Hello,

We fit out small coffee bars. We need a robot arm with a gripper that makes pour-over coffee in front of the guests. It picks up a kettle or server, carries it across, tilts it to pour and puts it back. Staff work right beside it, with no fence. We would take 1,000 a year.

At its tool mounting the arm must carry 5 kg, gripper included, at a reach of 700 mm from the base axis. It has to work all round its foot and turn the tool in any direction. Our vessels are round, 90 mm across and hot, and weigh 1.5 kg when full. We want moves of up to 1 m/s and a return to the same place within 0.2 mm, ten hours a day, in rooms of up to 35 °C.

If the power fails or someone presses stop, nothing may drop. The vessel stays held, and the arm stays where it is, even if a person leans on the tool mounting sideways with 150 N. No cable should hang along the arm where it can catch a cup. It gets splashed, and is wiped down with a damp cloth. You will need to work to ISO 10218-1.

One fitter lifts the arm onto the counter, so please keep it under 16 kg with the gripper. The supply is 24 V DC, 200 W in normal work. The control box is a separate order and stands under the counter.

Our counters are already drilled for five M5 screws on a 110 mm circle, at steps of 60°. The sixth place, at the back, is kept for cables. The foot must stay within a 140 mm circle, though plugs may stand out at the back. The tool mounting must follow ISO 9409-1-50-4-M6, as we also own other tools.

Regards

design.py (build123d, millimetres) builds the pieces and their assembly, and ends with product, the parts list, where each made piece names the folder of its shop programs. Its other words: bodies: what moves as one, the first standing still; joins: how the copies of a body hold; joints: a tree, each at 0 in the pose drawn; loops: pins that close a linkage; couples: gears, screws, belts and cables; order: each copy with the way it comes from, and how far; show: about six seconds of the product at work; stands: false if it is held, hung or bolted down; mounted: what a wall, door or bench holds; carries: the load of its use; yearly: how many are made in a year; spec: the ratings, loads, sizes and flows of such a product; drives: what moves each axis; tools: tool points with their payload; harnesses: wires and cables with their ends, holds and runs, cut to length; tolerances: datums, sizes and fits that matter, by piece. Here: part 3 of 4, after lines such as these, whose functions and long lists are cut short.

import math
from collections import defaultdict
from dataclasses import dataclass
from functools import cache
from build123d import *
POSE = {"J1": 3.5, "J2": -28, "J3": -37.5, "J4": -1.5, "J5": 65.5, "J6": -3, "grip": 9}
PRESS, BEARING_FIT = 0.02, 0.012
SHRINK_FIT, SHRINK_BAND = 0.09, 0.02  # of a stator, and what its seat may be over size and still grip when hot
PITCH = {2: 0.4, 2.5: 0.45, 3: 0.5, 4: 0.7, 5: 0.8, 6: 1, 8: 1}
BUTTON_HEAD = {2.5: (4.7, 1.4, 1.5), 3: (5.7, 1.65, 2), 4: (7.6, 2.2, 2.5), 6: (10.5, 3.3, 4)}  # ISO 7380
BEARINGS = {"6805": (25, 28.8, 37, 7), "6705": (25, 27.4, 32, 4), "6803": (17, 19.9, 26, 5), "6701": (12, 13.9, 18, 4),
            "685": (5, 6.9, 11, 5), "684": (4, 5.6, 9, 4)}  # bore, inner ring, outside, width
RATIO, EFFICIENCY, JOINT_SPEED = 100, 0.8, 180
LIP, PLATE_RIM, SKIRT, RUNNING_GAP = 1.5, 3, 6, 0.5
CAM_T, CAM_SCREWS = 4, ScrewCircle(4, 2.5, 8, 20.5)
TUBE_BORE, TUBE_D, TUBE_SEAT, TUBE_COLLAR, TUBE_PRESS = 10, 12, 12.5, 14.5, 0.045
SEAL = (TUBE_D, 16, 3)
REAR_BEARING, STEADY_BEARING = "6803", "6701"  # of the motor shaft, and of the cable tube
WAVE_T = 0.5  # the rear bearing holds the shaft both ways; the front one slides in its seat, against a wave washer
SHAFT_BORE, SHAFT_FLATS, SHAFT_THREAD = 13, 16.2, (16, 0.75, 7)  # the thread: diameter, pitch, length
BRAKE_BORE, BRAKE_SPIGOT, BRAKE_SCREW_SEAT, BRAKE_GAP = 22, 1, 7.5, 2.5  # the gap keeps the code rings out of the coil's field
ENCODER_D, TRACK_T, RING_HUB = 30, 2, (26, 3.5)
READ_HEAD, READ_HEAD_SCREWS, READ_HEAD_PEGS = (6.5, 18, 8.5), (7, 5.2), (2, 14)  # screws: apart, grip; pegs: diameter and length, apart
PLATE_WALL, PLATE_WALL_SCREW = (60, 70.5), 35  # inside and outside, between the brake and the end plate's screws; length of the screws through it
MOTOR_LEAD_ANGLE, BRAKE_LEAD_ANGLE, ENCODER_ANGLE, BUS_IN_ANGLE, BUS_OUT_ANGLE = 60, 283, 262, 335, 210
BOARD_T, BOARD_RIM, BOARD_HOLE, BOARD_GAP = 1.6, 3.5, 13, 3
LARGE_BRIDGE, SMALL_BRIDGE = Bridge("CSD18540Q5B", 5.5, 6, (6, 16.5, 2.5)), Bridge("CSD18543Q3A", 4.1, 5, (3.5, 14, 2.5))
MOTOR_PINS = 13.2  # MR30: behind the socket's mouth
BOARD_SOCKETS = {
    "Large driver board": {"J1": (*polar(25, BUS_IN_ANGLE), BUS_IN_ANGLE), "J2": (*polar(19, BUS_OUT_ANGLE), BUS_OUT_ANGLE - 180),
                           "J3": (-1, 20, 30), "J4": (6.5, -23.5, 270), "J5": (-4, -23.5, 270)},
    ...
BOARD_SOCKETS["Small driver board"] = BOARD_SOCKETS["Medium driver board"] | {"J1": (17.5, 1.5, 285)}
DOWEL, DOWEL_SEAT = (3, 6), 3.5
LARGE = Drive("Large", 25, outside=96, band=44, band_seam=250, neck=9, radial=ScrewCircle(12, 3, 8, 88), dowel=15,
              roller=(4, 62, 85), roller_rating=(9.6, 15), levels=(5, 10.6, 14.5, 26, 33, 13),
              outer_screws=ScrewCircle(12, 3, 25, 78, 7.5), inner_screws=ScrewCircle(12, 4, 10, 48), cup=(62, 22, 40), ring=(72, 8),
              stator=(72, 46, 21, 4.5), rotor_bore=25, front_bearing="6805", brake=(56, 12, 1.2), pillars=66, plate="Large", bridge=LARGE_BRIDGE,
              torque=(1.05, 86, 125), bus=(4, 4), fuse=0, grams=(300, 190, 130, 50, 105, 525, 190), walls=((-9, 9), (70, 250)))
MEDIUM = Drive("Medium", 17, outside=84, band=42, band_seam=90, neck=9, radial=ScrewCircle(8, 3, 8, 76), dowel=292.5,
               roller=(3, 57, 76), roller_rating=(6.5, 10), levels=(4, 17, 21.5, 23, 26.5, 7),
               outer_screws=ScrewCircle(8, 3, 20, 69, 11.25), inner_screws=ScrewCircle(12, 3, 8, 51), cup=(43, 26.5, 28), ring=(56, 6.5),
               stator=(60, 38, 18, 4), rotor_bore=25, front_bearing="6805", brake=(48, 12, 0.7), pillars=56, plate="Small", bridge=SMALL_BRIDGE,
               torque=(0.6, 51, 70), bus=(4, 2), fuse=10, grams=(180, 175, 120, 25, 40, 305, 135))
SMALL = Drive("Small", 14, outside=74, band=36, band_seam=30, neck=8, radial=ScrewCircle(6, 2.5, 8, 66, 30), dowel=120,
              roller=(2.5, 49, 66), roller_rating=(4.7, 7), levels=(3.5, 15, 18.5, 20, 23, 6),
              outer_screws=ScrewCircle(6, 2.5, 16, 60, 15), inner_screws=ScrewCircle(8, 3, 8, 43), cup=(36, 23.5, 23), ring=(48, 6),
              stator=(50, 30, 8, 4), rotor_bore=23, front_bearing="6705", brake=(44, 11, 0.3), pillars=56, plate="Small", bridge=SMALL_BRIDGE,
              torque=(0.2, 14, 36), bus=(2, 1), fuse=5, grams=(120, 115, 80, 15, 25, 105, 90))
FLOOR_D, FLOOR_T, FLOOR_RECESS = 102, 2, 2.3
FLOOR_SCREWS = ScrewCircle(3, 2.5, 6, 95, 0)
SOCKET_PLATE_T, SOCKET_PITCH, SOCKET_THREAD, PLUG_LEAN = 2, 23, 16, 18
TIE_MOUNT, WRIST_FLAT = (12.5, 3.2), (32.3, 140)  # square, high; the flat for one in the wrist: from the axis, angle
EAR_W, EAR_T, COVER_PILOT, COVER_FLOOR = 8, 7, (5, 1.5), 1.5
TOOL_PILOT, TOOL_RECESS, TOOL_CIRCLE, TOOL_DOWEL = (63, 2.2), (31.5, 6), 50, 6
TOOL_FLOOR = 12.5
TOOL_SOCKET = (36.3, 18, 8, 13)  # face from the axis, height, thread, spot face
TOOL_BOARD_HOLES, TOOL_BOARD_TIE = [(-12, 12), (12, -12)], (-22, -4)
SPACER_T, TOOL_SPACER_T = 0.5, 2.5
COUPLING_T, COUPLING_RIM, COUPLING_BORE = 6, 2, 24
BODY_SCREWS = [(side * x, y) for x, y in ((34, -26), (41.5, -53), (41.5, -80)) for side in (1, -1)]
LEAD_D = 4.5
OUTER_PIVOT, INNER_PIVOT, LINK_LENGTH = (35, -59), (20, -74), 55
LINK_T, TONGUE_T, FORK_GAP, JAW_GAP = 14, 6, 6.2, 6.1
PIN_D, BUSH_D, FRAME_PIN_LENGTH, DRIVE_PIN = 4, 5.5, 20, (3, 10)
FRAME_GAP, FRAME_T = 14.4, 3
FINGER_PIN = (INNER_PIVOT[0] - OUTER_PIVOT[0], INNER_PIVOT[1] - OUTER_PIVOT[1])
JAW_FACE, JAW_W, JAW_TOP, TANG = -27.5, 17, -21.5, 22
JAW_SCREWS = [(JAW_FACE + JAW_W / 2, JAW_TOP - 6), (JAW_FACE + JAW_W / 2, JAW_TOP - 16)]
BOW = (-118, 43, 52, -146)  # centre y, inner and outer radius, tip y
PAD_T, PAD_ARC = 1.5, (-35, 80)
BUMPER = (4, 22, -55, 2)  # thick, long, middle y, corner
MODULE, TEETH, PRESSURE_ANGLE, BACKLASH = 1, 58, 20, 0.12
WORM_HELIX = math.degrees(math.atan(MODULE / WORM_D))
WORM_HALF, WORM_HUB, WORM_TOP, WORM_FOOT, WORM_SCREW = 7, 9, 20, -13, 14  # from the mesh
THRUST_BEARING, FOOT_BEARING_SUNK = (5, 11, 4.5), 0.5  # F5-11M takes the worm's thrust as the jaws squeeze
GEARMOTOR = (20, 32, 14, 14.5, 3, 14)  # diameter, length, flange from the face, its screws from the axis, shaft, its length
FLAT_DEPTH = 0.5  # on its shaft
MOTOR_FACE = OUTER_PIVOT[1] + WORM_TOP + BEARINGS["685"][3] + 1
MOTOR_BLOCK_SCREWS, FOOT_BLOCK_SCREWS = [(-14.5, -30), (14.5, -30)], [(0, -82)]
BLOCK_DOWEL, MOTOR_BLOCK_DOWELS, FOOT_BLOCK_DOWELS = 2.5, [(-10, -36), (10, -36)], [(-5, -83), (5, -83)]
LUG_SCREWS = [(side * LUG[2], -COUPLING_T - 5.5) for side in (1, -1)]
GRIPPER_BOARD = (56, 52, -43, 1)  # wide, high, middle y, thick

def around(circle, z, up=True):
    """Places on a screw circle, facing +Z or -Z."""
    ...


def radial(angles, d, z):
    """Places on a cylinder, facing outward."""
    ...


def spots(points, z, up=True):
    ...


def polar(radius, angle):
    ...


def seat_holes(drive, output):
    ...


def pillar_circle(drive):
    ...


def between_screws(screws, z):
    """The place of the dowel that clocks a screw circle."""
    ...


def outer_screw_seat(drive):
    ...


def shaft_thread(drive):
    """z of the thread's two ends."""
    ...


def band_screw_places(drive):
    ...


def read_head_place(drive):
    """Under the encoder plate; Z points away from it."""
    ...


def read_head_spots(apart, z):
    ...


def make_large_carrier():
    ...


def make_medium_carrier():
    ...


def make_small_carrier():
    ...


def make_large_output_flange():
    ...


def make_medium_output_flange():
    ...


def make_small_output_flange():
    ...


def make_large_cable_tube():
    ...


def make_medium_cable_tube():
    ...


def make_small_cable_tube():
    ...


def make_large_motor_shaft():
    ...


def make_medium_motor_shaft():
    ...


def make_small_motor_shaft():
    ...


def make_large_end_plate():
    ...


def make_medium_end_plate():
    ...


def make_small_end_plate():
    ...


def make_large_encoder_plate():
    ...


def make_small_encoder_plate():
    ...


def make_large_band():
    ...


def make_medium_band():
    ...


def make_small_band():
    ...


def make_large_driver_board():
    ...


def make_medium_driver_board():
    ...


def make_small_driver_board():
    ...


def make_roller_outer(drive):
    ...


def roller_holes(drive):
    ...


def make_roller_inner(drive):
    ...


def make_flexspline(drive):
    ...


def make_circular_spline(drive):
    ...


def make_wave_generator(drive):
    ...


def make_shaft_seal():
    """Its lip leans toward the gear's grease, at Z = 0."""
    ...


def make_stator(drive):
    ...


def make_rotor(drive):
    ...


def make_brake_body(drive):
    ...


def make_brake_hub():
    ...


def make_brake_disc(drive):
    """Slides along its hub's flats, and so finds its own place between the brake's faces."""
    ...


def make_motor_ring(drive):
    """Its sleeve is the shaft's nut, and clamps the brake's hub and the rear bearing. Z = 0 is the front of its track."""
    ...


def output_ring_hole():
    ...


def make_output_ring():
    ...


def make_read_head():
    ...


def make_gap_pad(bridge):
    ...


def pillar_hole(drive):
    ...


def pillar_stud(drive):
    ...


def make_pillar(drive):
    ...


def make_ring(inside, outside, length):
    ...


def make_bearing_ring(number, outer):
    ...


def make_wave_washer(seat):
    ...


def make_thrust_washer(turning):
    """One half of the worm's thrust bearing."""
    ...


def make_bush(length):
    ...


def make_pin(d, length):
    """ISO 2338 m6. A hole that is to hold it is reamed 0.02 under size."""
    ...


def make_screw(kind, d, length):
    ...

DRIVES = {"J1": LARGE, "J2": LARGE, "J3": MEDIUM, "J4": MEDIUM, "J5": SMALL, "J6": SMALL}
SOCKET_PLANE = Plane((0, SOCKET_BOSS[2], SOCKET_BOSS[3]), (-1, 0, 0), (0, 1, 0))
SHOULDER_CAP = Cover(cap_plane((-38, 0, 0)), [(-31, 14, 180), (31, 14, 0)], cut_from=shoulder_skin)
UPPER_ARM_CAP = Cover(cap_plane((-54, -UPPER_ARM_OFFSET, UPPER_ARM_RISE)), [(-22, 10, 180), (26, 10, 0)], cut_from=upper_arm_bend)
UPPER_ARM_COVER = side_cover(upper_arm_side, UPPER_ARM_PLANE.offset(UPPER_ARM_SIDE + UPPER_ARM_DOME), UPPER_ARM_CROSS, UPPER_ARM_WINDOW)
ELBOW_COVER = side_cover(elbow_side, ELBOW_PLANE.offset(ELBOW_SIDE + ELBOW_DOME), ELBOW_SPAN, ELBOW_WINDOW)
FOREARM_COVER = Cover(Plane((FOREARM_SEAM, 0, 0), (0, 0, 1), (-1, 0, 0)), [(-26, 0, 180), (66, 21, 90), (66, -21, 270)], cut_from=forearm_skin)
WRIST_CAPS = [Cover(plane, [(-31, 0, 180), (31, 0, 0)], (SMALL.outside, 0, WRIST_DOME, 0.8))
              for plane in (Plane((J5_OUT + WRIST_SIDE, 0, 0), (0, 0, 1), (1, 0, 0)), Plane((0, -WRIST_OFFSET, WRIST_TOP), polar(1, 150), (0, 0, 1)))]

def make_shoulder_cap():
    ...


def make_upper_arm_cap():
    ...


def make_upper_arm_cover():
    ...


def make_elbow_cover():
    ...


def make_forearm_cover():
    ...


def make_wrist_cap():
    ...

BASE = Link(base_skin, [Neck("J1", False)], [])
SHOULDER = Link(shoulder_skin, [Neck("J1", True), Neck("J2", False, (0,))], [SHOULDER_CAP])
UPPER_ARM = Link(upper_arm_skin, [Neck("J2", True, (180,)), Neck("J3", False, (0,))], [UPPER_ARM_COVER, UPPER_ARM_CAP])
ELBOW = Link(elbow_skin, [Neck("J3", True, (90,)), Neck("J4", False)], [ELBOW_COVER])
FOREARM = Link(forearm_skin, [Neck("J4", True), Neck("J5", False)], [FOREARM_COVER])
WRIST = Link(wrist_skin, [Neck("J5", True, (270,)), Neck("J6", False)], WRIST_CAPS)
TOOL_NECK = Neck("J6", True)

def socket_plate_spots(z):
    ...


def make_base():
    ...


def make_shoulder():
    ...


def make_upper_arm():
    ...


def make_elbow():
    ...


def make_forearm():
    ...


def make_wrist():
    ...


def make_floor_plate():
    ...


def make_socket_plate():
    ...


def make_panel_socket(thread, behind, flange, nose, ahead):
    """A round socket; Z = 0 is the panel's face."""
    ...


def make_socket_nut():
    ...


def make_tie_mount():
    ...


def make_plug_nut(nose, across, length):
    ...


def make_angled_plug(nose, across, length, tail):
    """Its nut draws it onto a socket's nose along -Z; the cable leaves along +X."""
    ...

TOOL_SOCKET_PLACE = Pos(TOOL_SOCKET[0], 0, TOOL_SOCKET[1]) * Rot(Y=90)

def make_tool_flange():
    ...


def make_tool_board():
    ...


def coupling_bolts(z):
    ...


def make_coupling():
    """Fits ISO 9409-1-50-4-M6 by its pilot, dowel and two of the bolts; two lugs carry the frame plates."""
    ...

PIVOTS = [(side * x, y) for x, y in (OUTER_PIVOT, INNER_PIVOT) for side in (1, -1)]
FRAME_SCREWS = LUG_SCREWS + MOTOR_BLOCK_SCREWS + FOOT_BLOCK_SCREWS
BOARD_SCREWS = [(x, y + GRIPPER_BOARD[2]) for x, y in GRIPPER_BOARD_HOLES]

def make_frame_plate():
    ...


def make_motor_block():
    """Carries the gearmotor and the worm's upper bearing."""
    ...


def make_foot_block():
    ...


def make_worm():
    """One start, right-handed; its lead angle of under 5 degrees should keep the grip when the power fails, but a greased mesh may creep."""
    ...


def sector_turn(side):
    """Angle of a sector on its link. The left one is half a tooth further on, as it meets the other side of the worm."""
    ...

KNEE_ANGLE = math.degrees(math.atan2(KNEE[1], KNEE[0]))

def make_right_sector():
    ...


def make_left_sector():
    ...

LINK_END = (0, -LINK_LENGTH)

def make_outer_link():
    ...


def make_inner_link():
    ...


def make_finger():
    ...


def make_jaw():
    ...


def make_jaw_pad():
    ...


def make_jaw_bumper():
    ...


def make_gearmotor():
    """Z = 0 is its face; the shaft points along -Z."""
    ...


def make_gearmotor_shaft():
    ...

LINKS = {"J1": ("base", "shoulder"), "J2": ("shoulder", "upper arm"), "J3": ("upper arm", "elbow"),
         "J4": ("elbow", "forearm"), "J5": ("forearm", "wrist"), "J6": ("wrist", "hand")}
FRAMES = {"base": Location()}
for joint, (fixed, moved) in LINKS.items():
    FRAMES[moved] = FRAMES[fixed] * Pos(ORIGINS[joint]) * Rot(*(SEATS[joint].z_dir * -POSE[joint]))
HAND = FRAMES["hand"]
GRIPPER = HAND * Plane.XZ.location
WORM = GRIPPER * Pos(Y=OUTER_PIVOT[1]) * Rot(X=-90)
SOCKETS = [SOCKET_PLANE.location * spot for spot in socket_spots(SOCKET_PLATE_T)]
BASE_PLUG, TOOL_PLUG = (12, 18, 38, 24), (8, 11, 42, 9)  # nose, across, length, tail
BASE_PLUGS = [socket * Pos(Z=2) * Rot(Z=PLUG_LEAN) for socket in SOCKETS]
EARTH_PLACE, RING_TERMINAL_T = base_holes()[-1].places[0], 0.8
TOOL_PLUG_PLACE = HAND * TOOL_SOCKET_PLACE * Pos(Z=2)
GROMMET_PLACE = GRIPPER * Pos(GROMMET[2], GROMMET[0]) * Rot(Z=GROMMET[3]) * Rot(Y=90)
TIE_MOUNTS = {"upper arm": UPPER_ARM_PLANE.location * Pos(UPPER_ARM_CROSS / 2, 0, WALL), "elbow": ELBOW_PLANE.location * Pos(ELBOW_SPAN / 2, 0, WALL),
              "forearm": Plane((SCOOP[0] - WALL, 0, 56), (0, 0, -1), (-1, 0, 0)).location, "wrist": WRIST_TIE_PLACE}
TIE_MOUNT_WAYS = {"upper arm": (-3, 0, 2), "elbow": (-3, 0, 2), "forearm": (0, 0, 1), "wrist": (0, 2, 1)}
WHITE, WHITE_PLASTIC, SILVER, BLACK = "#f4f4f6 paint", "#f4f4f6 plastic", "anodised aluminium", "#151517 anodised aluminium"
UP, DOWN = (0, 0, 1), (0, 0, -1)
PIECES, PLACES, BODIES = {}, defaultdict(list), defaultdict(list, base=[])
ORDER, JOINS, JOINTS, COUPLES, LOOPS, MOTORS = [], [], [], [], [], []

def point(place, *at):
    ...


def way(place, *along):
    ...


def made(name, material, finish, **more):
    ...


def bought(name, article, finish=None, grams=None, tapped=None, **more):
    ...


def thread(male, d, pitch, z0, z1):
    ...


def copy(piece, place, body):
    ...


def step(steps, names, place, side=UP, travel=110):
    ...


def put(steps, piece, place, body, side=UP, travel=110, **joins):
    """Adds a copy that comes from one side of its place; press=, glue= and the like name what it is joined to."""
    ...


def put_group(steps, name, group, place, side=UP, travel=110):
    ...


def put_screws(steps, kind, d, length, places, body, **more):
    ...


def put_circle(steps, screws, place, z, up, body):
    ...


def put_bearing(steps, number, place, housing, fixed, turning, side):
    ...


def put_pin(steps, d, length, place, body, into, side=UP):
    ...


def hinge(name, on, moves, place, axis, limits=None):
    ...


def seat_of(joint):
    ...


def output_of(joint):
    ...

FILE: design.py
def build_cartridge(joint):
    """Builds one joint on the bench: the motor with its cam, the gear unit over that, then brake, encoders and board. All of it comes apart by screws."""
    drive, (fixed, moved), turning = DRIVES[joint], LINKS[joint], f"{joint} rotor"
    size, at, out, steps = drive.name, seat_of(joint), output_of(joint), []
    outer_g, inner_g, spline_g, cup_g, cam_g, motor_g, brake_g = drive.grams
    motor = f"frameless servo motor {drive.stator[0]}x{drive.stator[2]}, 24 V {drive.amps:g} A, {drive.torque[0]} N m at 3000 rpm"
    gear = (f"hollow strain wave gear unit, size {drive.gear}, {RATIO}:1, with sealed crossed roller bearing, "
            f"C {drive.roller_rating[0]} kN, C0 {drive.roller_rating[1]} kN, faces to order")
    brake = f"spring-applied brake {drive.brake[0]} mm with sliding disc, 24 V, {drive.brake[2]} N m"

    housing = put(steps, made(f"{size} carrier", "aluminium 6061-T6", SILVER), at, fixed)
    for place in (*seat_holes(drive, False)[1].places, *between_screws(drive.outer_screws, drive.z_carrier)):
        put_pin(steps, *DOWEL, at * place * Pos(Z=-DOWEL_SEAT), fixed, housing)
    washer = bought(f"Wave washer {drive.front[2]}", f"wave washer for a bearing of {drive.front[2]} mm, 1.5 high when free", "blackened steel", 0.4)
    put(steps, washer, at * Pos(Z=drive.z_gear + LIP - WAVE_T), fixed)  # drawn flat, at its fitted height
    front = put_bearing(steps, drive.front_bearing, at * Pos(Z=drive.z_gear + LIP), None, fixed, turning, UP)  # its two seals keep the gear's grease from the motor
    stator = put(steps, bought(f"{size} stator", motor, "copper", 0.85 * motor_g), at, fixed, press=housing)  # shrunk in at 120 C
    shaft = put(group := [], made(f"{size} motor shaft", "steel C45", "steel", threads=thread(True, *SHAFT_THREAD[:2], *shaft_thread(drive))), at, turning)
    rotor = put(group, bought(f"{size} rotor", motor, "nickel", 0.15 * motor_g), at, turning, glue=shaft)
    put_group(steps, f"{joint} shaft", group, at)
    plate = put(group := [], made(f"{size} end plate", "aluminium 6061-T6", SILVER), at, fixed)
    rear = put_bearing(group, REAR_BEARING, at * Pos(Z=drive.z_rear), plate, fixed, turning, UP)
    put_group(steps, f"{joint} end plate", group, at)
    JOINS.extend([ring, shaft, "press"] for ring in (front, rear))
    put_circle(steps, drive.plate_screws, at, drive.z_brake, True, fixed)
    cam = put(group := [], bought(f"{size} wave generator", gear, "steel", cam_g), at, turning)
    seal = bought("Shaft seal", "rotary shaft lip seal G {}x{}x{}, to 10 m/s".format(*SEAL), "black rubber", 0.6, material="rubber NBR")
    put(group, seal, at * Pos(Z=drive.z_gear - SEAL[2]), turning, press=cam)
    put_group(steps, f"{joint} cam", group, at, DOWN)
    put_circle(steps, CAM_SCREWS, at, drive.z_gear - CAM_T, False, turning)

    # The shaft is turned slowly while the unit goes over the cam.
    cup = copy(bought(f"{size} flexspline", gear, "steel", cup_g), out, moved)
    step(steps, [cup, copy(bought(f"{size} circular spline", gear, "blackened steel", spline_g), at, fixed),
                 copy(bought(f"{size} output bearing outer ring", gear, "steel", outer_g), at, fixed),
                 copy(bought(f"{size} output bearing inner ring", gear, "steel", inner_g, roller_holes(drive)), out, moved)], at, DOWN)
    put_circle(steps, drive.outer_screws, at, outer_screw_seat(drive), False, fixed)
    flange = put(group := [], made(f"{size} output flange", "aluminium 6061-T6", SILVER), out, moved)
    put_pin(group, *DOWEL, out * seat_holes(drive, True)[1].places[0] * Pos(Z=-DOWEL_SEAT), moved, flange)
    put_pin(group, *DOWEL, out * between_screws(drive.inner_screws, drive.z_inner)[0] * Rot(X=180) * Pos(Z=-DOWEL_SEAT), moved, flange)
    put(group, made(f"{size} cable tube", "steel C45", "steel"), out, moved, DOWN, press=flange)
    put_group(steps, f"{joint} output", group, at, DOWN)
    put_circle(steps, drive.inner_screws, out, 0, False, moved)

    put(steps, bought("Brake hub", "hub with two flats for a spring-applied brake, bore 17", "steel", 5), at * Pos(Z=drive.z_brake - BRAKE_SPIGOT), turning)
    coil = copy(bought(f"{size} brake", brake, "blackened steel", 0.92 * brake_g), at, fixed)
    step(steps, [coil, copy(bought(f"{size} brake disc", brake, "steel", 0.08 * brake_g), at, turning)], at)
    put_circle(steps, drive.brake_screws, at, drive.z_brake + BRAKE_SCREW_SEAT, True, fixed)
    ring = bought(f"Motor encoder ring {drive.brake[1]}", f"magnetic code ring {ENCODER_D} mm on a threaded sleeve, for a brake of {drive.brake[1]} mm", "dark grey plastic", 14,
                  material="stainless steel 430", threads=thread(False, *SHAFT_THREAD[:2], TRACK_T, TRACK_T + 1 - SHAFT_THREAD[2]))
    put(steps, ring, at * Pos(Z=drive.z_encoder), turning)
    ring = bought("Output encoder ring", f"magnetic code ring {ENCODER_D} mm on a set screw hub", "dark grey plastic", 14, output_ring_hole(), material="stainless steel 430")
    put(steps, ring, at * Pos(Z=drive.z_output_ring), moved)
    put_screws(steps, "Set", 2.5, 6, [at * spot for spot in radial([0], TUBE_D - BEARING_FIT + 2 * 6, drive.z_output_ring + RING_HUB[1] / 2)], moved)

    pillars = []
    if not drive.walls:
        pillar = bought(f"{size} pillar", f"hexagon spacer M2.5 x {drive.z_top - drive.z_brake:g}, male-female", "brass", 3, pillar_hole(drive),
                        threads=thread(True, 2.5, PITCH[2.5], 0, -pillar_stud(drive)))
        pillars = [copy(pillar, at * spot, fixed) for spot in around(pillar_circle(drive), drive.z_brake)]
        step(steps, pillars, at)
    shift = drive.z_top - {"Large": LARGE, "Small": SMALL}[drive.plate].z_top
    top = put(group := [], made(f"{drive.plate} encoder plate", "aluminium 6061-T6", SILVER), at * Pos(Z=shift), fixed)
    put_bearing(group, STEADY_BEARING, at * Pos(Z=drive.z_steady), top, fixed, moved, DOWN)
    head = put(group, bought("Encoder read head", "two-track magnetic absolute read head with temperature sensor, 3.3 V, SPI", "black plastic", 2), at * read_head_place(drive), fixed)
    put_screws(group, "Cap", 2, 8, [at * read_head_place(drive) * spot for spot in read_head_spots(*READ_HEAD_SCREWS)], fixed)
    x, y, facing = BOARD_SOCKETS[f"{size} driver board"]["J3"]
    pad = bought("Large gap pad" if drive.bridge is LARGE_BRIDGE else "Gap pad", "thermal gap pad, self-adhesive, 3 W/m K", "grey rubber", material="silicone")
    for side in (-1, 1):
        put(group, pad, at * Pos(x, y, drive.z_board - BOARD_GAP) * Rot(Z=facing) * Pos(X=side * drive.bridge.row - MOTOR_PINS), fixed, glue=top)
    put_group(steps, f"{joint} encoder plate", group, at)
    step(steps, [copy(bought("Driver board spacer", f"brass spacer 2.7 x 5 x {BOARD_GAP}", "brass"), at * spot, fixed)
                 for spot in around(pillar_circle(drive), drive.z_board - BOARD_GAP)], at)
    board = put(steps, made(f"{size} driver board", "FR4", "green plastic"), at * Pos(Z=drive.z_board), fixed)
    put_circle(steps, pillar_circle(drive), at, drive.z_board + BOARD_T, True, fixed)

    hinge(joint, fixed, moved, at * Pos(Z=drive.z_race), DOWN, joint)
    hinge(turning, fixed, turning, at * Pos(Z=drive.z_stack), DOWN)
    COUPLES.append({"follows": turning, "drive": joint, "ratio": -RATIO, "between": [cam, cup], "unit": True})
    MOTORS.append({"joint": joint, "by": [stator, rotor], "rated": drive.rated, "peak": drive.torque[2], "speed": JOINT_SPEED, "brake": True})
    return steps, {"stator": stator, "brake": coil, "head": head, "board": board, "post": pillars[0] if pillars else top, "plate": top}


def screw_neck(steps, neck):
    body, screws = LINKS[neck.joint][neck.output], neck.drive.radial
    put_screws(steps, "Sunk", screws.d, screws.length, [FRAMES[body] * place for place in neck.screw_places(0.1)], body)


def close_joint(neck, group):
    """Puts a link on the output before it, screws it on and hides the screws under the band."""
    body, out = LINKS[neck.joint][1], output_of(neck.joint)
    put_group(ORDER, body, group, out, DOWN, 12)
    screw_neck(ORDER, neck)
    strip = copy(made(f"{neck.drive.name} band", "aluminium 5052-H32", SILVER, flexible=True), out, body)
    ORDER.append({"put": [strip], "in_place": "opened"})
    put_screws(ORDER, "Button", 2.5, 3, [out * place for place in band_screw_places(neck.drive)], body)


def build_arm():
    cartridges = {}
    for joint, link in zip(LINKS, (BASE, SHOULDER, UPPER_ARM, ELBOW, FOREARM, WRIST)):
        body = LINKS[joint][0]
        steps = ORDER if link is BASE else []
        put(steps, made(body.capitalize(), "aluminium A356", WHITE), FRAMES[body], body)  # hardened to T6 between casting and machining
        if link is BASE:
            build_base()
        if body in TIE_MOUNTS:
            put(steps, bought("Tie mount", "self-adhesive cable tie mount 12.5 x 12.5", "white plastic", material="PA6"),
                FRAMES[body] * TIE_MOUNTS[body], body, TIE_MOUNT_WAYS[body], 60, glue=f"{body.capitalize()}-1")
        group, cartridges[joint] = build_cartridge(joint)
        put_group(steps, f"{joint} drive", group, seat_of(joint), DOWN, 90)
        screw_neck(steps, link.necks[-1])
        if link is not BASE:
            close_joint(link.necks[0], steps)

    put(group := [], made("Tool flange", "aluminium 6061-T6", SILVER), HAND, "hand")
    for spot in spots(TOOL_BOARD_HOLES, TOOL_FLOOR):
        put(group, bought("Tool board spacer", "nylon spacer 2.7 x 5 x 2.5", "white plastic", material="PA6"), HAND * spot, "hand")
    put(group, made("Tool board", "FR4", "green plastic"), HAND * Pos(Z=TOOL_FLOOR + TOOL_SPACER_T), "hand")
    put_screws(group, "Cap", 2.5, 8, [HAND * spot for spot in spots(TOOL_BOARD_HOLES, TOOL_FLOOR + TOOL_SPACER_T + BOARD_T)], "hand")
    put(group, bought("Tool socket", "M8 panel socket, 12 pins, 1.5 A, with leads", "nickel", 5, threads=thread(True, 8, 1, 0, -5) + thread(True, TOOL_PLUG[0], 1, 2, 9)),
        HAND * TOOL_SOCKET_PLACE, "hand", UP, 20)
    close_joint(TOOL_NECK, group)
    return cartridges


def put_plug(name, article, grams, place, nose, body):
    parts = [copy(bought(f"{name} plug nut", article, "nickel", threads=thread(False, nose, 1, 0, 7), material="brass C360"), place, body),
             copy(bought(f"{name} plug", article, "black plastic", grams), place, body)]
    step(ORDER, parts, place, UP, 20)


def build_base():
    put(group := [], made("Socket plate", "aluminium 5052-H32", SILVER), SOCKET_PLANE.location, "base")
    for name, article, place in zip(("Power", "Signal"), ("M12 power panel socket, L-coded, 16 A, solder cups", "M12 panel socket, A-coded, 4 pins, with leads"), SOCKETS):
        put(group, bought(f"{name} socket", article, "nickel", 18, threads=thread(True, SOCKET_THREAD, 1.5, 0, -9) + thread(True, BASE_PLUG[0], 1, 2, 9)),
            place, "base", UP, 20)
        put(group, bought("Socket nut", "panel nut M16x1.5", "nickel", 3, threads=thread(False, SOCKET_THREAD, 1.5, 0, -3)), place * Pos(Z=-SOCKET_PLATE_T), "base", DOWN, 20)
    put_group(ORDER, "sockets", group, SOCKET_PLANE.location, UP, 20)
    put_screws(ORDER, "Button", 3, 8, [SOCKET_PLANE.location * spot for spot in socket_plate_spots(SOCKET_PLATE_T)], "base")
    put_screws(ORDER, "Button", 4, 8, [EARTH_PLACE * Pos(Z=RING_TERMINAL_T)], "base", finish="zinc steel")


def close_covers():
    for name, cover, body in (("Shoulder cap", SHOULDER_CAP, "shoulder"), ("Upper arm cover", UPPER_ARM_COVER, "upper arm"), ("Upper arm cap", UPPER_ARM_CAP, "upper arm"),
                              ("Elbow cover", ELBOW_COVER, "elbow"), ("Forearm cover", FOREARM_COVER, "forearm"), *(("Wrist cap", cap, "wrist") for cap in WRIST_CAPS)):
        put(ORDER, made(name, "PC-ABS", WHITE_PLASTIC), FRAMES[body] * cover.plane.location, body, UP, 20)
        put_screws(ORDER, "Button", 2.5, 8, [FRAMES[body] * place for place in cover.places(COVER_FLOOR)], body, finish="stainless steel")
    floor = Pos(Z=FLOOR_RECESS - FLOOR_T)
    put(ORDER, made("Floor plate", "aluminium 5052-H32", "aluminium"), floor, "base", DOWN, 20)
    put_screws(ORDER, "Sunk", 2.5, FLOOR_SCREWS.length, [floor * spot for spot in around(FLOOR_SCREWS, 0, False)], "base")
    for name, article, place in zip(("Power", "Signal"), ("M12 power angled plug, L-coded, 16 A", "M12 angled plug, A-coded, 4 pins"), BASE_PLUGS):
        put_plug(name, article, 20, place, BASE_PLUG[0], "base")


def build_finger(steps, side, name):
    """Lays one parallelogram on the back plate: its two links go into their bushes, and the finger with its jaw is pinned between them."""
    half = GRIPPER * Rot(Y=0 if side > 0 else 180)
    outer, inner = (half * Pos(*pivot) * Rot(Z=POSE["grip"]) for pivot in (OUTER_PIVOT, INNER_PIVOT))
    tip = outer * Pos(*LINK_END) * Rot(Z=-POSE["grip"])
    driver, guide, finger = (f"{name} {part}" for part in ("outer link", "inner link", "finger"))

    crank = put(group := [], made("Outer link", "aluminium 6061-T6", BLACK), outer, driver)
    wheel = put(group, made(f"{name.capitalize()} sector", "phosphor bronze", "bronze"), outer * Rot(Z=sector_turn(side)),
                driver, (*polar(-1, KNEE_ANGLE - sector_turn(side)), 0), 50)
    for d, length, at in ((DRIVE_PIN[0], LINK_T, polar(DRIVE_PIN[1], KNEE_ANGLE)), (PIN_D, FRAME_PIN_LENGTH, (0, 0))):
        JOINS.append([put_pin(group, d, length, outer * Pos(*at, -length / 2), driver, crank), wheel, "press"])
    put_group(steps, f"{name} crank", group, GRIPPER, UP, 25)
    steps[-1] |= {"lead": round(math.pi * MODULE * TEETH / math.tan(math.radians(WORM_HELIX))), "at": point(outer, 0, 0, 0)}  # along its teeth
    rocker = put(group := [], made("Inner link", "aluminium 6061-T6", BLACK), inner, guide)
    put_pin(group, PIN_D, FRAME_PIN_LENGTH, inner * Pos(Z=-FRAME_PIN_LENGTH / 2), guide, rocker)
    put_group(steps, f"{name} rocker", group, GRIPPER, UP, 25)

    tongue = put(group := [], made("Finger", "aluminium 7075-T6", BLACK), tip, finger)
    for spot in spots([(0, 0), FINGER_PIN], -TONGUE_T / 2):
        put(group, bought("Finger bush", "plain bearing bush 4x5.5x6", "bronze", 0.5), tip * spot, finger, press=tongue)
    jaw = put(group, made("Jaw", "aluminium 6061-T6", BLACK), tip, finger, (0, -1, 0))
    put_screws(group, "Sunk", 3, 14, [tip * spot for spot in spots(JAW_SCREWS, LINK_T / 2)], finger)
    pad = tip * Pos(JAW_FACE, BOW[0]) * Rot(Z=PAD_ARC[0])
    put(group, made("Jaw pad", "silicone", "black rubber"), pad, finger, (*polar(-1, (PAD_ARC[1] - PAD_ARC[0]) / 2), 0), 50, glue=jaw)
    if side > 0:
        put(group, made("Jaw bumper", "rubber NBR", "black rubber"), tip * Pos(JAW_FACE, BUMPER[2]) * Rot(Y=-90), finger, glue=jaw)
    put_group(steps, finger, group, tip, (0, -1, 0), 50)
    for link, place, body in ((crank, outer, driver), (rocker, inner, guide)):
        put_pin(steps, PIN_D, LINK_T, place * Pos(*LINK_END, -LINK_T / 2), body, link, (0, 0, side))

    hinge("grip" if side > 0 else "left grip", "hand", driver, outer, UP, "grip" if side > 0 else None)
    hinge(guide, "hand", guide, inner, UP)
    hinge(finger, driver, finger, tip, UP)
    LOOPS.append({"between": [finger, guide], "at": point(inner, *LINK_END, 0), "axis": way(inner, *UP)})
    return wheel


def build_frame_plate(steps, place):
    plate = put(steps, made("Frame plate", "stainless steel 304", "stainless steel"), place, "hand")
    for spot in spots(PIVOTS, 0):
        put(steps, bought("Frame bush", "plain bearing bush 4x5.5x3", "bronze", 0.3), place * spot, "hand", press=plate)


def put_block(steps, name, dowels):
    block = put(steps, made(name, "aluminium 6061-T6", "aluminium"), GRIPPER, "hand")
    for spot in spots(dowels, -FRAME_PIN_LENGTH / 2):
        put_pin(steps, BLOCK_DOWEL, FRAME_PIN_LENGTH, GRIPPER * spot, "hand", block)
    return block


def build_gripper():
    back, front = (GRIPPER * Rot(Y=turn) * Pos(Z=FRAME_GAP / 2) for turn in (180, 0))
    top = put_block(works := [], "Motor block", MOTOR_BLOCK_DOWELS)
    upper = put_bearing(works, "685", WORM * Pos(Z=WORM_TOP), top, "hand", "worm", DOWN)
    worm = put(works, made("Worm", "alloy steel 42CrMo4", "steel"), WORM, "worm", DOWN, press=upper)
    # The worm's bore centres the gearmotor before its screws are tightened.
    face, article = WORM * Pos(Z=MOTOR_FACE - OUTER_PIVOT[1]), "brushless servo motor 20 mm with 14:1 gear and Hall sensors, 24 V 1 A, 0.15 N m"
    motor = [copy(bought("Gearmotor", article, "steel", 58), face, "hand"), copy(bought("Gearmotor shaft", article, "steel", 1), face, "worm")]
    step(works, motor, face)
    put_screws(works, "Cap", 2.5, 6, [face * Pos(side * GEARMOTOR[3], 0, GEARMOTOR[2] + 2) for side in (-1, 1)], "hand")
    put_screws(works, "Set", 3, 3, [WORM * spot for spot in radial([0], GEARMOTOR[4] - 2 * FLAT_DEPTH + 6, WORM_SCREW)], "worm")
    article, seat = "thrust ball bearing F5-11M, {}x{}x{}".format(*THRUST_BEARING), WORM * Pos(Z=WORM_FOOT)
    step(works, [copy(bought(f"Thrust bearing {name} washer", article, "steel"), seat, body) for name, body in (("housing", "hand"), ("shaft", "worm"))], WORM, DOWN)
    foot = put_block(group := [], "Foot block", FOOT_BLOCK_DOWELS)
    put_bearing(group, "684", seat * Pos(Z=-FOOT_BEARING_SUNK - BEARINGS["684"][3]), foot, "hand", "worm", UP)
    put_group(works, "worm foot", group, WORM, DOWN)

    build_frame_plate(steps := [], back)
    put_group(steps, "worm drive", works, GRIPPER, UP, 30)
    put_screws(steps, "Sunk", 3, 8, [back * spot for spot in spots(MOTOR_BLOCK_SCREWS + FOOT_BLOCK_SCREWS, FRAME_T)], "hand")
    wheels = [build_finger(steps, side, name) for side, name in ((1, "right"), (-1, "left"))]
    coupling = put(steps, made("Coupling", "aluminium 6061-T6", BLACK), HAND, "hand")
    put_pin(steps, TOOL_DOWEL, 10, HAND * Pos(*polar(TOOL_CIRCLE / 2, 45), -5.5), "hand", coupling)
    build_frame_plate(group := [], front)
    put_group(steps, "front plate", group, GRIPPER, UP, 40)
    for plate, screws in ((front, FRAME_SCREWS), (back, LUG_SCREWS)):
        put_screws(steps, "Sunk", 3, 8, [plate * spot for spot in spots(screws, FRAME_T)], "hand")
    for spot in spots(BOARD_SCREWS, FRAME_T):
        put(steps, bought("Board spacer", "NYLON M2.5"), back * spot, "hand")
    put(steps, made("Gripper board", "FR4", "green plastic"), back * Pos(0, GRIPPER_BOARD[2], FRAME_T + SPACER_T), "hand")
    put_screws(steps, "Cap", 2.5, 4, [back * spot for spot in spots(BOARD_SCREWS, FRAME_T + SPACER_T + GRIPPER_BOARD[3])], "hand")
    for name, plate in (("back", back), ("front", front)):
        if name == "front":
            put(steps, bought("Grommet", "strain relief grommet 4.5 x 7", "black rubber", 0.3, material="rubber"), GROMMET_PLACE, "hand", (-1, 0, 0), 30)
        put(steps, made(f"Gripper {name}", "PC-ABS", WHITE_PLASTIC), plate * Pos(Z=-FRAME_GAP / 2), "hand", UP, 40)
        put_screws(steps, "Cap", 2.5, 4, [plate * spot for spot in spots(BODY_SCREWS, FRAME_T + COVER_FLOOR)], "hand")
    put_group(ORDER, "gripper", steps, HAND, DOWN, 20)
    put_screws(ORDER, "Button", 6, 10, [HAND * spot for spot in coupling_bolts(BUTTON_HEAD[6][1] - COUPLING_T)], "hand")
    put_plug("Tool", "M8 angled plug, 12 pins, 1.5 A", 7, TOOL_PLUG_PLACE, TOOL_PLUG[0], "hand")

    hinge("worm", "hand", "worm", WORM, UP)
    COUPLES.append({"follows": "worm", "drive": "grip", "ratio": TEETH, "between": [worm, wheels[0]]})
    COUPLES.append({"follows": "left grip", "drive": "worm", "ratio": 1 / TEETH, "between": [wheels[1], worm]})
    MOTORS.append({"joint": "grip", "by": motor, "rated": 3.3, "peak": 6, "speed": 60})


CARTRIDGES = build_arm()
close_covers()
build_gripper()


# ================================================================ wiring
# The control box stands apart and is left out. It holds the 24 V supply, a 16 A breaker, the stop button with its safety relay and contactor and,
#   on the arm's side of that contactor, a chopper that switches 2 ohm, 200 W across the rail from 27 V: that takes what the motors feed back.
# +24V: 8.4 A at usual work; the controller holds the sum of all drives to 16 A, and to 21 A for a moment. It comes in by the power socket, whose earth is led to a lug
#   in the base, and goes from board to board through the hollow joints. Where its wires get fewer, a fuse comes first: 10 A on the boards of J3 and J4, 5 A on J5 and J6.
# RUN: 24 V, 1.5 A, from the safety relay behind a 2 A fuse, by the signal socket. It alone feeds the brakes and enables the gate drivers, and no motor can feed it:
#   when the stop button cuts it, the bridges go off and the brakes close, whatever the rail and the programs do.
# A, B: RS-485, laid up as a pair, from the signal socket to its 120 ohm end on the tool board.
# Each driver board makes its own 3.3 V, 0.1 A, for its controller and read head, and stores its joint's count of turns as the brake closes.
# Motors, rated and for a moment: J1, J2 15 and 22 A, J3, J4 8.6 and 12.5 A, J5, J6 2.9 and 6.4 A, each from the bridge of its own board at 40 kHz (socket J3).
# Brakes: 24 V, 0.25 A, each behind a 0.5 A fuse and a low-side switch on its board (J4). Encoders: 3.3 V and SPI by the read head's leads (J5).
# Tool socket: twice 24 V behind 1 A fuses, an RS-485 pair of its own, two outputs, two inputs and two analogue inputs, all from the tool board.
# Gripper: 24 V, 1 A, by the outside lead; its board feeds the gearmotor and reads its Hall sensors, and only its worm, which may creep, holds the grip when the contactor opens.
HARNESSES = []
BREAKER, BRAKE_AMPS = 16, 0.25
# Free lengths after each joint. The wires lie loose, so that each twists by itself. Inside the arm
BUS = {"J1": (17, 280, 50), "J2": (17, 187, 95, 75, 150, 45), "J3": (14, 178, 120, 45), "J4": (14, 270, 70), "J5": (14, 140, 120), "J6": (14, 130, 21)}
LEADS = {"Large": (49, 29, 27), "Medium": (48, 28, 21), "Small": (50, 28, 21)}  # of motor, brake and read head
PHASE_WIRES = {"Large": "AWG16 PTFE", "Medium": "AWG18 PTFE", "Small": "AWG22 PTFE"}
COLOURS = ("red", "black", "white", "green", "yellow", "blue", "grey", "violet", "brown", "orange", "pink", "turquoise")
BUS_COLOURS = {"+24V": "red", "GND": "black", "A": "white", "B": "green", "RUN": "yellow"}
TOOL_PINS = "TOOL24V AUX24V GND GND TOOLA TOOLB OUT1 OUT2 IN1 IN2 AIN1 AIN2"


def bus_pins(contacts):
    """The nets of a two-row Nano-Fit plug, in the order of its pins."""
    nets = ["A", "B", "RUN", "-", *["GND"] * contacts, *["+24V"] * contacts]
    return nets[::2] + nets[1::2]


def pins_of(net, contacts):
    return [k + 1 for k, other in enumerate(bus_pins(contacts)) if other == net]


def points(place, *spots_on_it):
    return [point(place, *at) for at in spots_on_it]


def lead_end(unit, place, pitch):
    """Wires that come out of a bought unit along the place's Z, side by side along its Y."""
    return {"on": unit, "by": "lead", "at": point(place, 0, 0, 0), "out": way(place, *UP), "row": way(place, 0, 1, 0), "pitch": pitch}


def plug_end(name, by, place, sizes):
    _, across, length, tail = sizes
    return {"on": f"{name} socket-1", "drawn": f"{name} plug-1", "by": by, "at": point(place, tail, 0, length - across / 2), "out": way(place, 1, 0, 0)}


def leads(name, unit_end, board, ref, via, nets, size, amps, after=None, **more):
    HARNESSES.append({"name": name, "after": after or board, "ends": {"unit": unit_end, "board": {"board": board, "ref": ref, **more}}, "runs": [["unit", *via, "board"]],
                      "wires": [[net, f"unit.{k + 1}", f"board.{k + 1}", f"{size} {COLOURS[k]}", amps] for k, net in enumerate(nets.split())]})


def wire_cartridge(joint):
    drive, at, parts = DRIVES[joint], seat_of(joint), CARTRIDGES[joint]
    board, (motor, brake, head) = parts["board"], LEADS[drive.name]
    notch = lambda side: points(side, *((drive.pillars / 2, 0, z) for z in (drive.z_top, drive.z_board)))
    side = at * Rot(Z=MOTOR_LEAD_ANGLE)
    leads(f"{joint} motor", lead_end(parts["stator"], side * Pos(drive.stator[0] / 2 - 3.5, 0, drive.z_plate - 1), 2), board, "J3",
          [motor, *notch(side)], "U V W", PHASE_WIRES[drive.name], drive.amps, fitted_in_place=True)
    side = at * Rot(Z=BRAKE_LEAD_ANGLE)
    leads(f"{joint} brake", lead_end(parts["brake"], side * Pos(drive.brake[0] / 2, 0, drive.z_encoder - BRAKE_GAP - 2) * Rot(Y=90), 1), board, "J4",
          [brake, *notch(side)], "COIL BRAKE", "AWG26 PTFE flex", BRAKE_AMPS)
    leads(f"{joint} encoder", lead_end(parts["head"], at * read_head_place(drive) * Pos(READ_HEAD[0] / 2, 0, READ_HEAD[2] / 2) * Rot(Y=90), 0.9), board, "J5",
          [head, *notch(at * Rot(Z=ENCODER_ANGLE))], "+3V3 GND CS SCK MISO MOSI", "AWG30 PTFE", 0.05)


def hold(holder, place, at, along):
    return {"tie": holder, "at": point(place, *at), "along": way(place, *along)}


def along_pillar(joint):
    """The harness is tied along a pillar, or the narrow wall in its place, and turns round the board's rim into its socket."""
    at, z, beside = seat_of(joint), DRIVES[joint].z_board, DRIVES[joint].pillars / 2 + 4.6
    return [hold(CARTRIDGES[joint]["post"], at, (beside, 0, z - 18), UP), *points(at, (beside + 6, -6, z - 5), (*polar(beside + 7, BUS_IN_ANGLE), z + 2))]


def on_mount(number):
    return hold(f"Tie mount-{number}", PLACES["Tie mount"][number - 1], (0, 0, TIE_MOUNT[1] + 2.2), (1, 0, 0))


def taped(at, along):
    return {"by": "tape", "on": "Upper arm-1", "at": point(FRAMES["upper arm"], *at), "along": way(FRAMES["upper arm"], *along)}


def bus_wires(starts, contacts, size, amps, brakes):
    """starts: the pins that each net comes from."""
    wires = []
    for net, pins in starts.items():
        gauge, load = ("AWG26", brakes * BRAKE_AMPS if net == "RUN" else 0.06) if net in ("A", "B", "RUN") else (size, amps / len(pins))
        wires += [[net, start, f"in.{end}", f"{gauge} PTFE flex {BUS_COLOURS[net]}", load] for start, end in zip(pins, pins_of(net, contacts)) if load]
    return wires


def wire_bus(joint, following, onward):
    """From a joint's board to the tie on its encoder plate, down the tube to a tie in the next link, and on to the following board."""
    drive, at, parts, lengths = DRIVES[joint], seat_of(joint), CARTRIDGES[joint], BUS[joint]
    beyond = list(DRIVES.values())[list(DRIVES).index(joint) + 1:]
    later = {"after": "@" + LINKS[joint][1]} if beyond else {}  # the tool flange is plugged in before it goes on
    holds = {"tie1": hold(parts["plate"], at, (0, 0, drive.z_board - 0.5), DOWN)}
    run = ["out", lengths[0], "tie1", lengths[1], *points(at, (0, 0, drive.z_board / 2), (0, 0, 0))]
    for item in onward:
        if isinstance(item, dict):
            holds[name := f"tie{len(holds) + 1}"] = item | later
            run += [name, lengths[len(holds)]]
        else:
            run.append(item)
    starts = {net: [f"out.{pin}" for pin in pins_of(net, drive.bus[1])] for net in BUS_COLOURS}
    wires = bus_wires(starts, beyond[0].bus[0] if beyond else drive.bus[1], "AWG22", drive.fuse or BREAKER, len(beyond))
    HARNESSES.append({"name": f"{joint} bus", "after": parts["board"], "holds": holds, "runs": [[*run, "in"]],
                      "ends": {"out": {"board": parts["board"], "ref": "J2", "fitted_in_place": True, "keyed": "black housing"},
                               "in": {"board": following, "ref": "J1", "keyed": "white housing", **later}},
                      "wires": [["FUSED>+24V" if net == "+24V" and drive.fuse else net, *rest] for net, *rest in wires]})

def wire_arm():
    boards = [parts["board"] for parts in CARTRIDGES.values()] + ["Tool board-1"]
    onward = {
        "J1": [*points(FRAMES["shoulder"], (-4, -4, -92), (-24, 0, -80), (-18, 26, -74), (6, 26, -66), (10, 6, -53), (0, 0, -42)),
               *along_pillar("J2")],  # a loop for a full turn each way
        "J2": [*points(FRAMES["upper arm"], (94, 0, 16)), on_mount(1), *points(FRAMES["upper arm"], (78, 22, 96)),
               taped((48, 41, 111), (-1, 0, 0)), taped((0, 39, 155), UP),
               *points(FRAMES["upper arm"], (-10, 8, 205), (-2, -26, 237), (-1, -29, 251)), *along_pillar("J3")],
        "J3": [*points(FRAMES["elbow"], (86, -12, -11)), on_mount(2), *points(FRAMES["elbow"], (74, -66, -70), (58, -77, -97), (42, -77, -98)), *along_pillar("J4")],
        "J4": [*points(FRAMES["forearm"], (-14, 0, 146), (-52, 0, 121), (-67, 0, 85)), on_mount(3), *points(seat_of("J5"), (36, -14, 88), (23, -25, 90))],
        "J5": [*points(FRAMES["wrist"], (32, 8, 3), (33, 22, -4)), on_mount(4), *points(FRAMES["wrist"], (31, -8, -22), (30, -40, -6), (27, -61, 1)),
               *points(seat_of("J6"), (*polar(SMALL.pillars / 2 + 1, BUS_IN_ANGLE), SMALL.z_board))],
        "J6": [*points(HAND, (-2, 5, 23), (-12, 9, 23)), hold("Tool board-1", PLACES["Tool board"][0], (*TOOL_BOARD_TIE, BOARD_T + 1.4), (0, -1, 0))]}
    for joint, following in zip(LINKS, boards[1:]):
        wire_cartridge(joint)
        wire_bus(joint, following, onward[joint])


def wire_base():
    power, signal = (place * Pos(Z=-9) * Rot(X=180) * Rot(Z=90) for place in SOCKETS)
    cups = {str(k + 1): point(power, *polar(3, 45 + 90 * k), 0) for k in range(4)}  # each takes two wires
    starts = {"+24V": ["power.1", "power.4"] * 2, "GND": ["power.2", "power.3"] * 2, "RUN": ["signal.1"], "A": ["signal.2"], "B": ["signal.4"]}
    HARNESSES.append({"name": "Base", "after": "@J1 drive", "runs": [["power", 38, [-10, 42, 36], "in"], ["signal", 35, [-12, 42, 52], "in"]],
                      "ends": {"power": {"on": "Power socket-1", "by": "solder", "at": point(power, 0, 0, 0), "out": way(power, *UP), "pins": cups},
                               "signal": lead_end("Signal socket-1", signal, 2), "in": {"board": CARTRIDGES["J1"]["board"], "ref": "J1", "keyed": "white housing"}},
                      "wires": bus_wires(starts, LARGE.bus[0], "AWG20", BREAKER, len(DRIVES))})
    HARNESSES.append({"name": "Earth", "after": "@J1 drive", "runs": [["socket", 90, [0, 20, 17], "lug"]], "wires": [["FE", "socket.1", "lug.1", "AWG16 silicone green-yellow"]],
                      "ends": {"socket": lead_end("Power socket-1", SOCKETS[0] * Pos(0, -4.5, -9) * Rot(X=180), 3.2),
                               "lug": {"on": "Base-1", "by": "ring M4", "at": point(EARTH_PLACE, 0, 0, 0), "out": [0, 1, 0], "row": list(DOWN)}}})
    # The two cables to the control box end just behind the base
    for name, place, by, kind, d, amps, length, via in (
            ("Power", BASE_PLUGS[0], "M12 power 5", "5x1.5 cable", 8.8, BREAKER / 2, 190, [[-62, 108, 52], [-84, 160, 50], [-92, 225, 6]]),
            ("Signal", BASE_PLUGS[1], "M12 4", "2x2x0.25 screened cable", 6, len(DRIVES) * BRAKE_AMPS, 187, [[-54, 108, 68], [-72, 160, 58], [-80, 225, 5]])):
        HARNESSES.append({"name": f"{name} cable", "after": f"{name} plug-1", "runs": [["plug", length, *via[:-1], "box"]],
                          "ends": {"plug": plug_end(name, by, place, BASE_PLUG), "box": {"by": "open", "at": via[-1], "out": [0, -0.6, 0.8]}},
                          "cables": [{"kind": kind, "d": d, "from": "plug", "to": "box", "amps": amps}]})


def wire_hand():
    back = HAND * TOOL_SOCKET_PLACE * Pos(Z=-5) * Rot(X=180)
    pins = {str(k + 1): point(back * spot, 0, 0, 0) for k, spot in enumerate(GridLocations(1.2, 1.2, 3, 4))}
    leads("Tool socket", lead_end("Tool socket-1", back, 1.2) | {"pins": pins}, "Tool board-1", "J2",
          [29, point(HAND, 22, 7, 20)], TOOL_PINS, "AWG26 PTFE flex", 1, "Tool socket-1", fitted_in_place=True)
    leads("Gearmotor", lead_end("Gearmotor-1", GRIPPER * Pos(0, -12, -GEARMOTOR[0] / 2) * Rot(X=180) * Rot(Z=90), 0.9), "Gripper board-1", "J3",
          [12], "U V W +3V3 GND HALL1 HALL2 HALL3", "AWG28 flex", 0.7)
    cores = [[net, str(pin), str(k + 1), BUS_COLOURS[net], amps] for k, (net, pin, amps) in enumerate((("+24V", 1, 1), ("GND", 3, 1), ("A", 5, 0.06), ("B", 6, 0.06)))]
    HARNESSES.append({"name": "Gripper lead", "after": "Grommet-1",
                      "ends": {"plug": plug_end("Tool", "M8 12", TOOL_PLUG_PLACE, TOOL_PLUG) | {"after": "Tool plug-1"}, "in": {"board": "Gripper board-1", "ref": "J1"},
                               "strip": {"by": "strip", "body": "hand", "at": point(GROMMET_PLACE, 0, 0, -7), "along": way(GROMMET_PLACE, *DOWN)}},
                      "holds": {"grommet": {"by": "Grommet-1", "at": point(GROMMET_PLACE, 0, 0, 0), "along": way(GROMMET_PLACE, *DOWN)}},
                      "runs": [["plug", 121, *points(HAND, (84, -4, -18), (88, -2, -54), (70, 3, -48)), "grommet", 7, "strip"],
                               {"via": ["strip", 28, point(GRIPPER, 34.5, -38, -9), "in"], "cover": "sleeve"}],
                      "cables": [{"kind": "4x0.14 flex cable", "d": LEAD_D, "from": "plug", "to": "strip", "cores": cores}],
                      "wires": [[net, f"strip.{pin}", f"in.{pin}", f"AWG26 flex {colour}", amps] for net, _, pin, colour, amps in cores]})


wire_base()
wire_arm()
wire_hand()


def pose(seconds, **angles):
    return {"move": {joint: angle - POSE[joint] for joint, angle in angles.items()}, "seconds": seconds}


def positioned(zone, *patterns):
    """Holes that lie within a zone of their places."""
    return {"features": [{"at": point(place, 0, 0, -1), "d": holes.d, "position": zone} for holes in patterns for place in holes.places]}


def stator_seat_band(drive):
    return {"features": [{"at": [0, 0, drive.z_stack + drive.stator[2] / 2], "d": drive.stator_seat, "size": [0, SHRINK_BAND]}]}


def copies(piece, shape):
    return [place * shape for place in PLACES[piece]]


if __name__ == "__main__":
    assembly = Compound(children=[
        *copies("Base", make_base()),  # Base
        *copies("Socket plate", make_socket_plate()),  # Socket plate
        *copies("Power socket", make_panel_socket(SOCKET_THREAD, 9, 19, BASE_PLUG[0], 9)),  # Power socket
        *copies("Socket nut", make_socket_nut()),  # Socket nut
        *copies("Signal socket", make_panel_socket(SOCKET_THREAD, 9, 19, BASE_PLUG[0], 9)),  # Signal socket
        *copies("Button screw M3x8", make_screw("Button", 3, 8)),  # Button screw M3x8
        *copies("Button screw M4x8", make_screw("Button", 4, 8)),  # Button screw M4x8
        *copies("Large carrier", make_large_carrier()),  # Large carrier
        *copies("Pin 3x6", make_pin(3, 6)),  # Pin 3x6
        *copies("Wave washer 37", make_wave_washer(37)),  # Wave washer 37
        *copies("Bearing 6805 outer ring", make_bearing_ring("6805", outer=True)),  # Bearing 6805 outer ring
        *copies("Bearing 6805 inner ring", make_bearing_ring("6805", outer=False)),  # Bearing 6805 inner ring
        *copies("Large stator", make_stator(LARGE)),  # Large stator
        *copies("Large motor shaft", make_large_motor_shaft()),  # Large motor shaft
        *copies("Large rotor", make_rotor(LARGE)),  # Large rotor
        *copies("Large end plate", make_large_end_plate()),  # Large end plate
        *copies("Bearing 6803 outer ring", make_bearing_ring("6803", outer=True)),  # Bearing 6803 outer ring
        *copies("Bearing 6803 inner ring", make_bearing_ring("6803", outer=False)),  # Bearing 6803 inner ring
        *copies("Cap screw M2.5x8", make_screw("Cap", 2.5, 8)),  # Cap screw M2.5x8
        *copies("Large wave generator", make_wave_generator(LARGE)),  # Large wave generator
        *copies("Shaft seal", make_shaft_seal()),  # Shaft seal
        *copies("Large flexspline", make_flexspline(LARGE)),  # Large flexspline
        *copies("Large circular spline", make_circular_spline(LARGE)),  # Large circular spline
        *copies("Large output bearing outer ring", make_roller_outer(LARGE)),  # Large output bearing outer ring
        *copies("Large output bearing inner ring", make_roller_inner(LARGE)),  # Large output bearing inner ring
        *copies("Cap screw M3x25", make_screw("Cap", 3, 25)),  # Cap screw M3x25
        *copies("Large output flange", make_large_output_flange()),  # Large output flange
        *copies("Large cable tube", make_large_cable_tube()),  # Large cable tube
        *copies("Cap screw M4x10", make_screw("Cap", 4, 10)),  # Cap screw M4x10
        *copies("Brake hub", make_brake_hub()),  # Brake hub
        *copies("Large brake", make_brake_body(LARGE)),  # Large brake
        *copies("Large brake disc", make_brake_disc(LARGE)),  # Large brake disc
        *copies("Cap screw M2.5x12", make_screw("Cap", 2.5, 12)),  # Cap screw M2.5x12
        *copies("Motor encoder ring 12", make_motor_ring(LARGE)),  # Motor encoder ring 12
        *copies("Output encoder ring", make_output_ring()),  # Output encoder ring
        *copies("Set screw M2.5x6", make_screw("Set", 2.5, 6)),  # Set screw M2.5x6
        *copies("Large encoder plate", make_large_encoder_plate()),  # Large encoder plate
        *copies("Bearing 6701 outer ring", make_bearing_ring("6701", outer=True)),  # Bearing 6701 outer ring
        *copies("Bearing 6701 inner ring", make_bearing_ring("6701", outer=False)),  # Bearing 6701 inner ring
        *copies("Encoder read head", make_read_head()),  # Encoder read head
        *copies("Cap screw M2x8", make_screw("Cap", 2, 8)),  # Cap screw M2x8
        *copies("Large gap pad", make_gap_pad(LARGE_BRIDGE)),  # Large gap pad
        *copies("Gap pad", make_gap_pad(SMALL_BRIDGE)),  # Gap pad
        *copies("Driver board spacer", make_ring(2.7, 5, BOARD_GAP)),  # Driver board spacer
        *copies("Large driver board", make_large_driver_board()),  # Large driver board
        *copies("Cap screw M2.5x35", make_screw("Cap", 2.5, PLATE_WALL_SCREW)),  # Cap screw M2.5x35
        *copies("Sunk screw M3x8", make_screw("Sunk", 3, 8)),  # Sunk screw M3x8
        *copies("Shoulder", make_shoulder()),  # Shoulder
        *copies("Large band", make_large_band()),  # Large band
        *copies("Button screw M2.5x3", make_screw("Button", 2.5, 3)),  # Button screw M2.5x3
        *copies("Upper arm", make_upper_arm()),  # Upper arm
        *copies("Tie mount", make_tie_mount()),  # Tie mount
        *copies("Medium carrier", make_medium_carrier()),  # Medium carrier
        *copies("Medium stator", make_stator(MEDIUM)),  # Medium stator
        *copies("Medium motor shaft", make_medium_motor_shaft()),  # Medium motor shaft
        *copies("Medium rotor", make_rotor(MEDIUM)),  # Medium rotor
        *copies("Medium end plate", make_medium_end_plate()),  # Medium end plate
        *copies("Medium wave generator", make_wave_generator(MEDIUM)),  # Medium wave generator
        *copies("Medium flexspline", make_flexspline(MEDIUM)),  # Medium flexspline
        *copies("Medium circular spline", make_circular_spline(MEDIUM)),  # Medium circular spline
        *copies("Medium output bearing outer ring", make_roller_outer(MEDIUM)),  # Medium output bearing outer ring
        *copies("Medium output bearing inner ring", make_roller_inner(MEDIUM)),  # Medium output bearing inner ring
        *copies("Cap screw M3x20", make_screw("Cap", 3, 20)),  # Cap screw M3x20
        *copies("Medium output flange", make_medium_output_flange()),  # Medium output flange
        *copies("Medium cable tube", make_medium_cable_tube()),  # Medium cable tube
        *copies("Cap screw M3x8", make_screw("Cap", 3, 8)),  # Cap screw M3x8
        *copies("Medium brake", make_brake_body(MEDIUM)),  # Medium brake
        *copies("Medium brake disc", make_brake_disc(MEDIUM)),  # Medium brake disc
        *copies("Medium pillar", make_pillar(MEDIUM)),  # Medium pillar
        *copies("Small encoder plate", make_small_encoder_plate()),  # Small encoder plate
        *copies("Medium driver board", make_medium_driver_board()),  # Medium driver board
        *copies("Elbow", make_elbow()),  # Elbow
        *copies("Medium band", make_medium_band()),  # Medium band
        *copies("Forearm", make_forearm()),  # Forearm
        *copies("Small carrier", make_small_carrier()),  # Small carrier
        *copies("Wave washer 32", make_wave_washer(32)),  # Wave washer 32
        *copies("Bearing 6705 outer ring", make_bearing_ring("6705", outer=True)),  # Bearing 6705 outer ring
        *copies("Bearing 6705 inner ring", make_bearing_ring("6705", outer=False)),  # Bearing 6705 inner ring
        *copies("Small stator", make_stator(SMALL)),  # Small stator
        *copies("Small motor shaft", make_small_motor_shaft()),  # Small motor shaft
        *copies("Small rotor", make_rotor(SMALL)),  # Small rotor
        *copies("Small end plate", make_small_end_plate()),  # Small end plate
        *copies("Small wave generator", make_wave_generator(SMALL)),  # Small wave generator
        *copies("Small flexspline", make_flexspline(SMALL)),  # Small flexspline
        *copies("Small circular spline", make_circular_spline(SMALL)),  # Small circular spline
        *copies("Small output bearing outer ring", make_roller_outer(SMALL)),  # Small output bearing outer ring
        *copies("Small output bearing inner ring", make_roller_inner(SMALL)),  # Small output bearing inner ring
        *copies("Cap screw M2.5x16", make_screw("Cap", 2.5, 16)),  # Cap screw M2.5x16
        *copies("Small output flange", make_small_output_flange()),  # Small output flange
        *copies("Small cable tube", make_small_cable_tube()),  # Small cable tube
        *copies("Small brake", make_brake_body(SMALL)),  # Small brake
        *copies("Small brake disc", make_brake_disc(SMALL)),  # Small brake disc
        *copies("Motor encoder ring 11", make_motor_ring(SMALL)),  # Motor encoder ring 11
        *copies("Small pillar", make_pillar(SMALL)),  # Small pillar
        *copies("Small driver board", make_small_driver_board()),  # Small driver board
        *copies("Sunk screw M2.5x8", make_screw("Sunk", 2.5, 8)),  # Sunk screw M2.5x8
        *copies("Wrist", make_wrist()),  # Wrist
        *copies("Small band", make_small_band()),  # Small band
        *copies("Tool flange", make_tool_flange()),  # Tool flange
        *copies("Tool board spacer", make_ring(2.7, 5, TOOL_SPACER_T)),  # Tool board spacer
        *copies("Tool board", make_tool_board()),  # Tool board
        *copies("Tool socket", make_panel_socket(TOOL_SOCKET[2], 5, 12, TOOL_PLUG[0], 9)),  # Tool socket
        *copies("Shoulder cap", make_shoulder_cap()),  # Shoulder cap
        *copies("Button screw M2.5x8", make_screw("Button", 2.5, 8)),  # Button screw M2.5x8
        *copies("Upper arm cover", make_upper_arm_cover()),  # Upper arm cover
        *copies("Upper arm cap", make_upper_arm_cap()),  # Upper arm cap
        *copies("Elbow cover", make_elbow_cover()),  # Elbow cover
        *copies("Forearm cover", make_forearm_cover()),  # Forearm cover
        *copies("Wrist cap", make_wrist_cap()),  # Wrist cap
        *copies("Floor plate", make_floor_plate()),  # Floor plate
        *copies("Sunk screw M2.5x6", make_screw("Sunk", 2.5, 6)),  # Sunk screw M2.5x6
        *copies("Power plug nut", make_plug_nut(*BASE_PLUG[:3])),  # Power plug nut
        *copies("Power plug", make_angled_plug(*BASE_PLUG)),  # Power plug
        *copies("Signal plug nut", make_plug_nut(*BASE_PLUG[:3])),  # Signal plug nut
        *copies("Signal plug", make_angled_plug(*BASE_PLUG)),  # Signal plug
        *copies("Motor block", make_motor_block()),  # Motor block
        *copies("Pin 2.5x20", make_pin(2.5, 20)),  # Pin 2.5x20
        *copies("Bearing 685 outer ring", make_bearing_ring("685", outer=True)),  # Bearing 685 outer ring
        *copies("Bearing 685 inner ring", make_bearing_ring("685", outer=False)),  # Bearing 685 inner ring
        *copies("Gearmotor", make_gearmotor()),  # Gearmotor
        *copies("Gearmotor shaft", make_gearmotor_shaft()),  # Gearmotor shaft
        *copies("Cap screw M2.5x6", make_screw("Cap", 2.5, 6)),  # Cap screw M2.5x6
        *copies("Worm", make_worm()),  # Worm
        *copies("Set screw M3x3", make_screw("Set", 3, 3)),  # Set screw M3x3
        *copies("Thrust bearing housing washer", make_thrust_washer(turning=False)),  # Thrust bearing housing washer
        *copies("Thrust bearing shaft washer", make_thrust_washer(turning=True)),  # Thrust bearing shaft washer
        *copies("Foot block", make_foot_block()),  # Foot block
        *copies("Bearing 684 outer ring", make_bearing_ring("684", outer=True)),  # Bearing 684 outer ring
        *copies("Bearing 684 inner ring", make_bearing_ring("684", outer=False)),  # Bearing 684 inner ring
        *copies("Frame plate", make_frame_plate()),  # Frame plate
        *copies("Frame bush", make_bush(FRAME_T)),  # Frame bush
        *copies("Outer link", make_outer_link()),  # Outer link
        *copies("Right sector", make_right_sector()),  # Right sector
        *copies("Pin 3x14", make_pin(3, 14)),  # Pin 3x14
        *copies("Pin 4x20", make_pin(4, 20)),  # Pin 4x20
        *copies("Inner link", make_inner_link()),  # Inner link
        *copies("Finger", make_finger()),  # Finger
        *copies("Finger bush", make_bush(TONGUE_T)),  # Finger bush
        *copies("Jaw", make_jaw()),  # Jaw
        *copies("Sunk screw M3x14", make_screw("Sunk", 3, 14)),  # Sunk screw M3x14
        *copies("Jaw pad", make_jaw_pad()),  # Jaw pad
        *copies("Jaw bumper", make_jaw_bumper()),  # Jaw bumper
        *copies("Pin 4x14", make_pin(4, 14)),  # Pin 4x14
        *copies("Left sector", make_left_sector()),  # Left sector
        *copies("Coupling", make_coupling()),  # Coupling
        *copies("Pin 6x10", make_pin(6, 10)),  # Pin 6x10
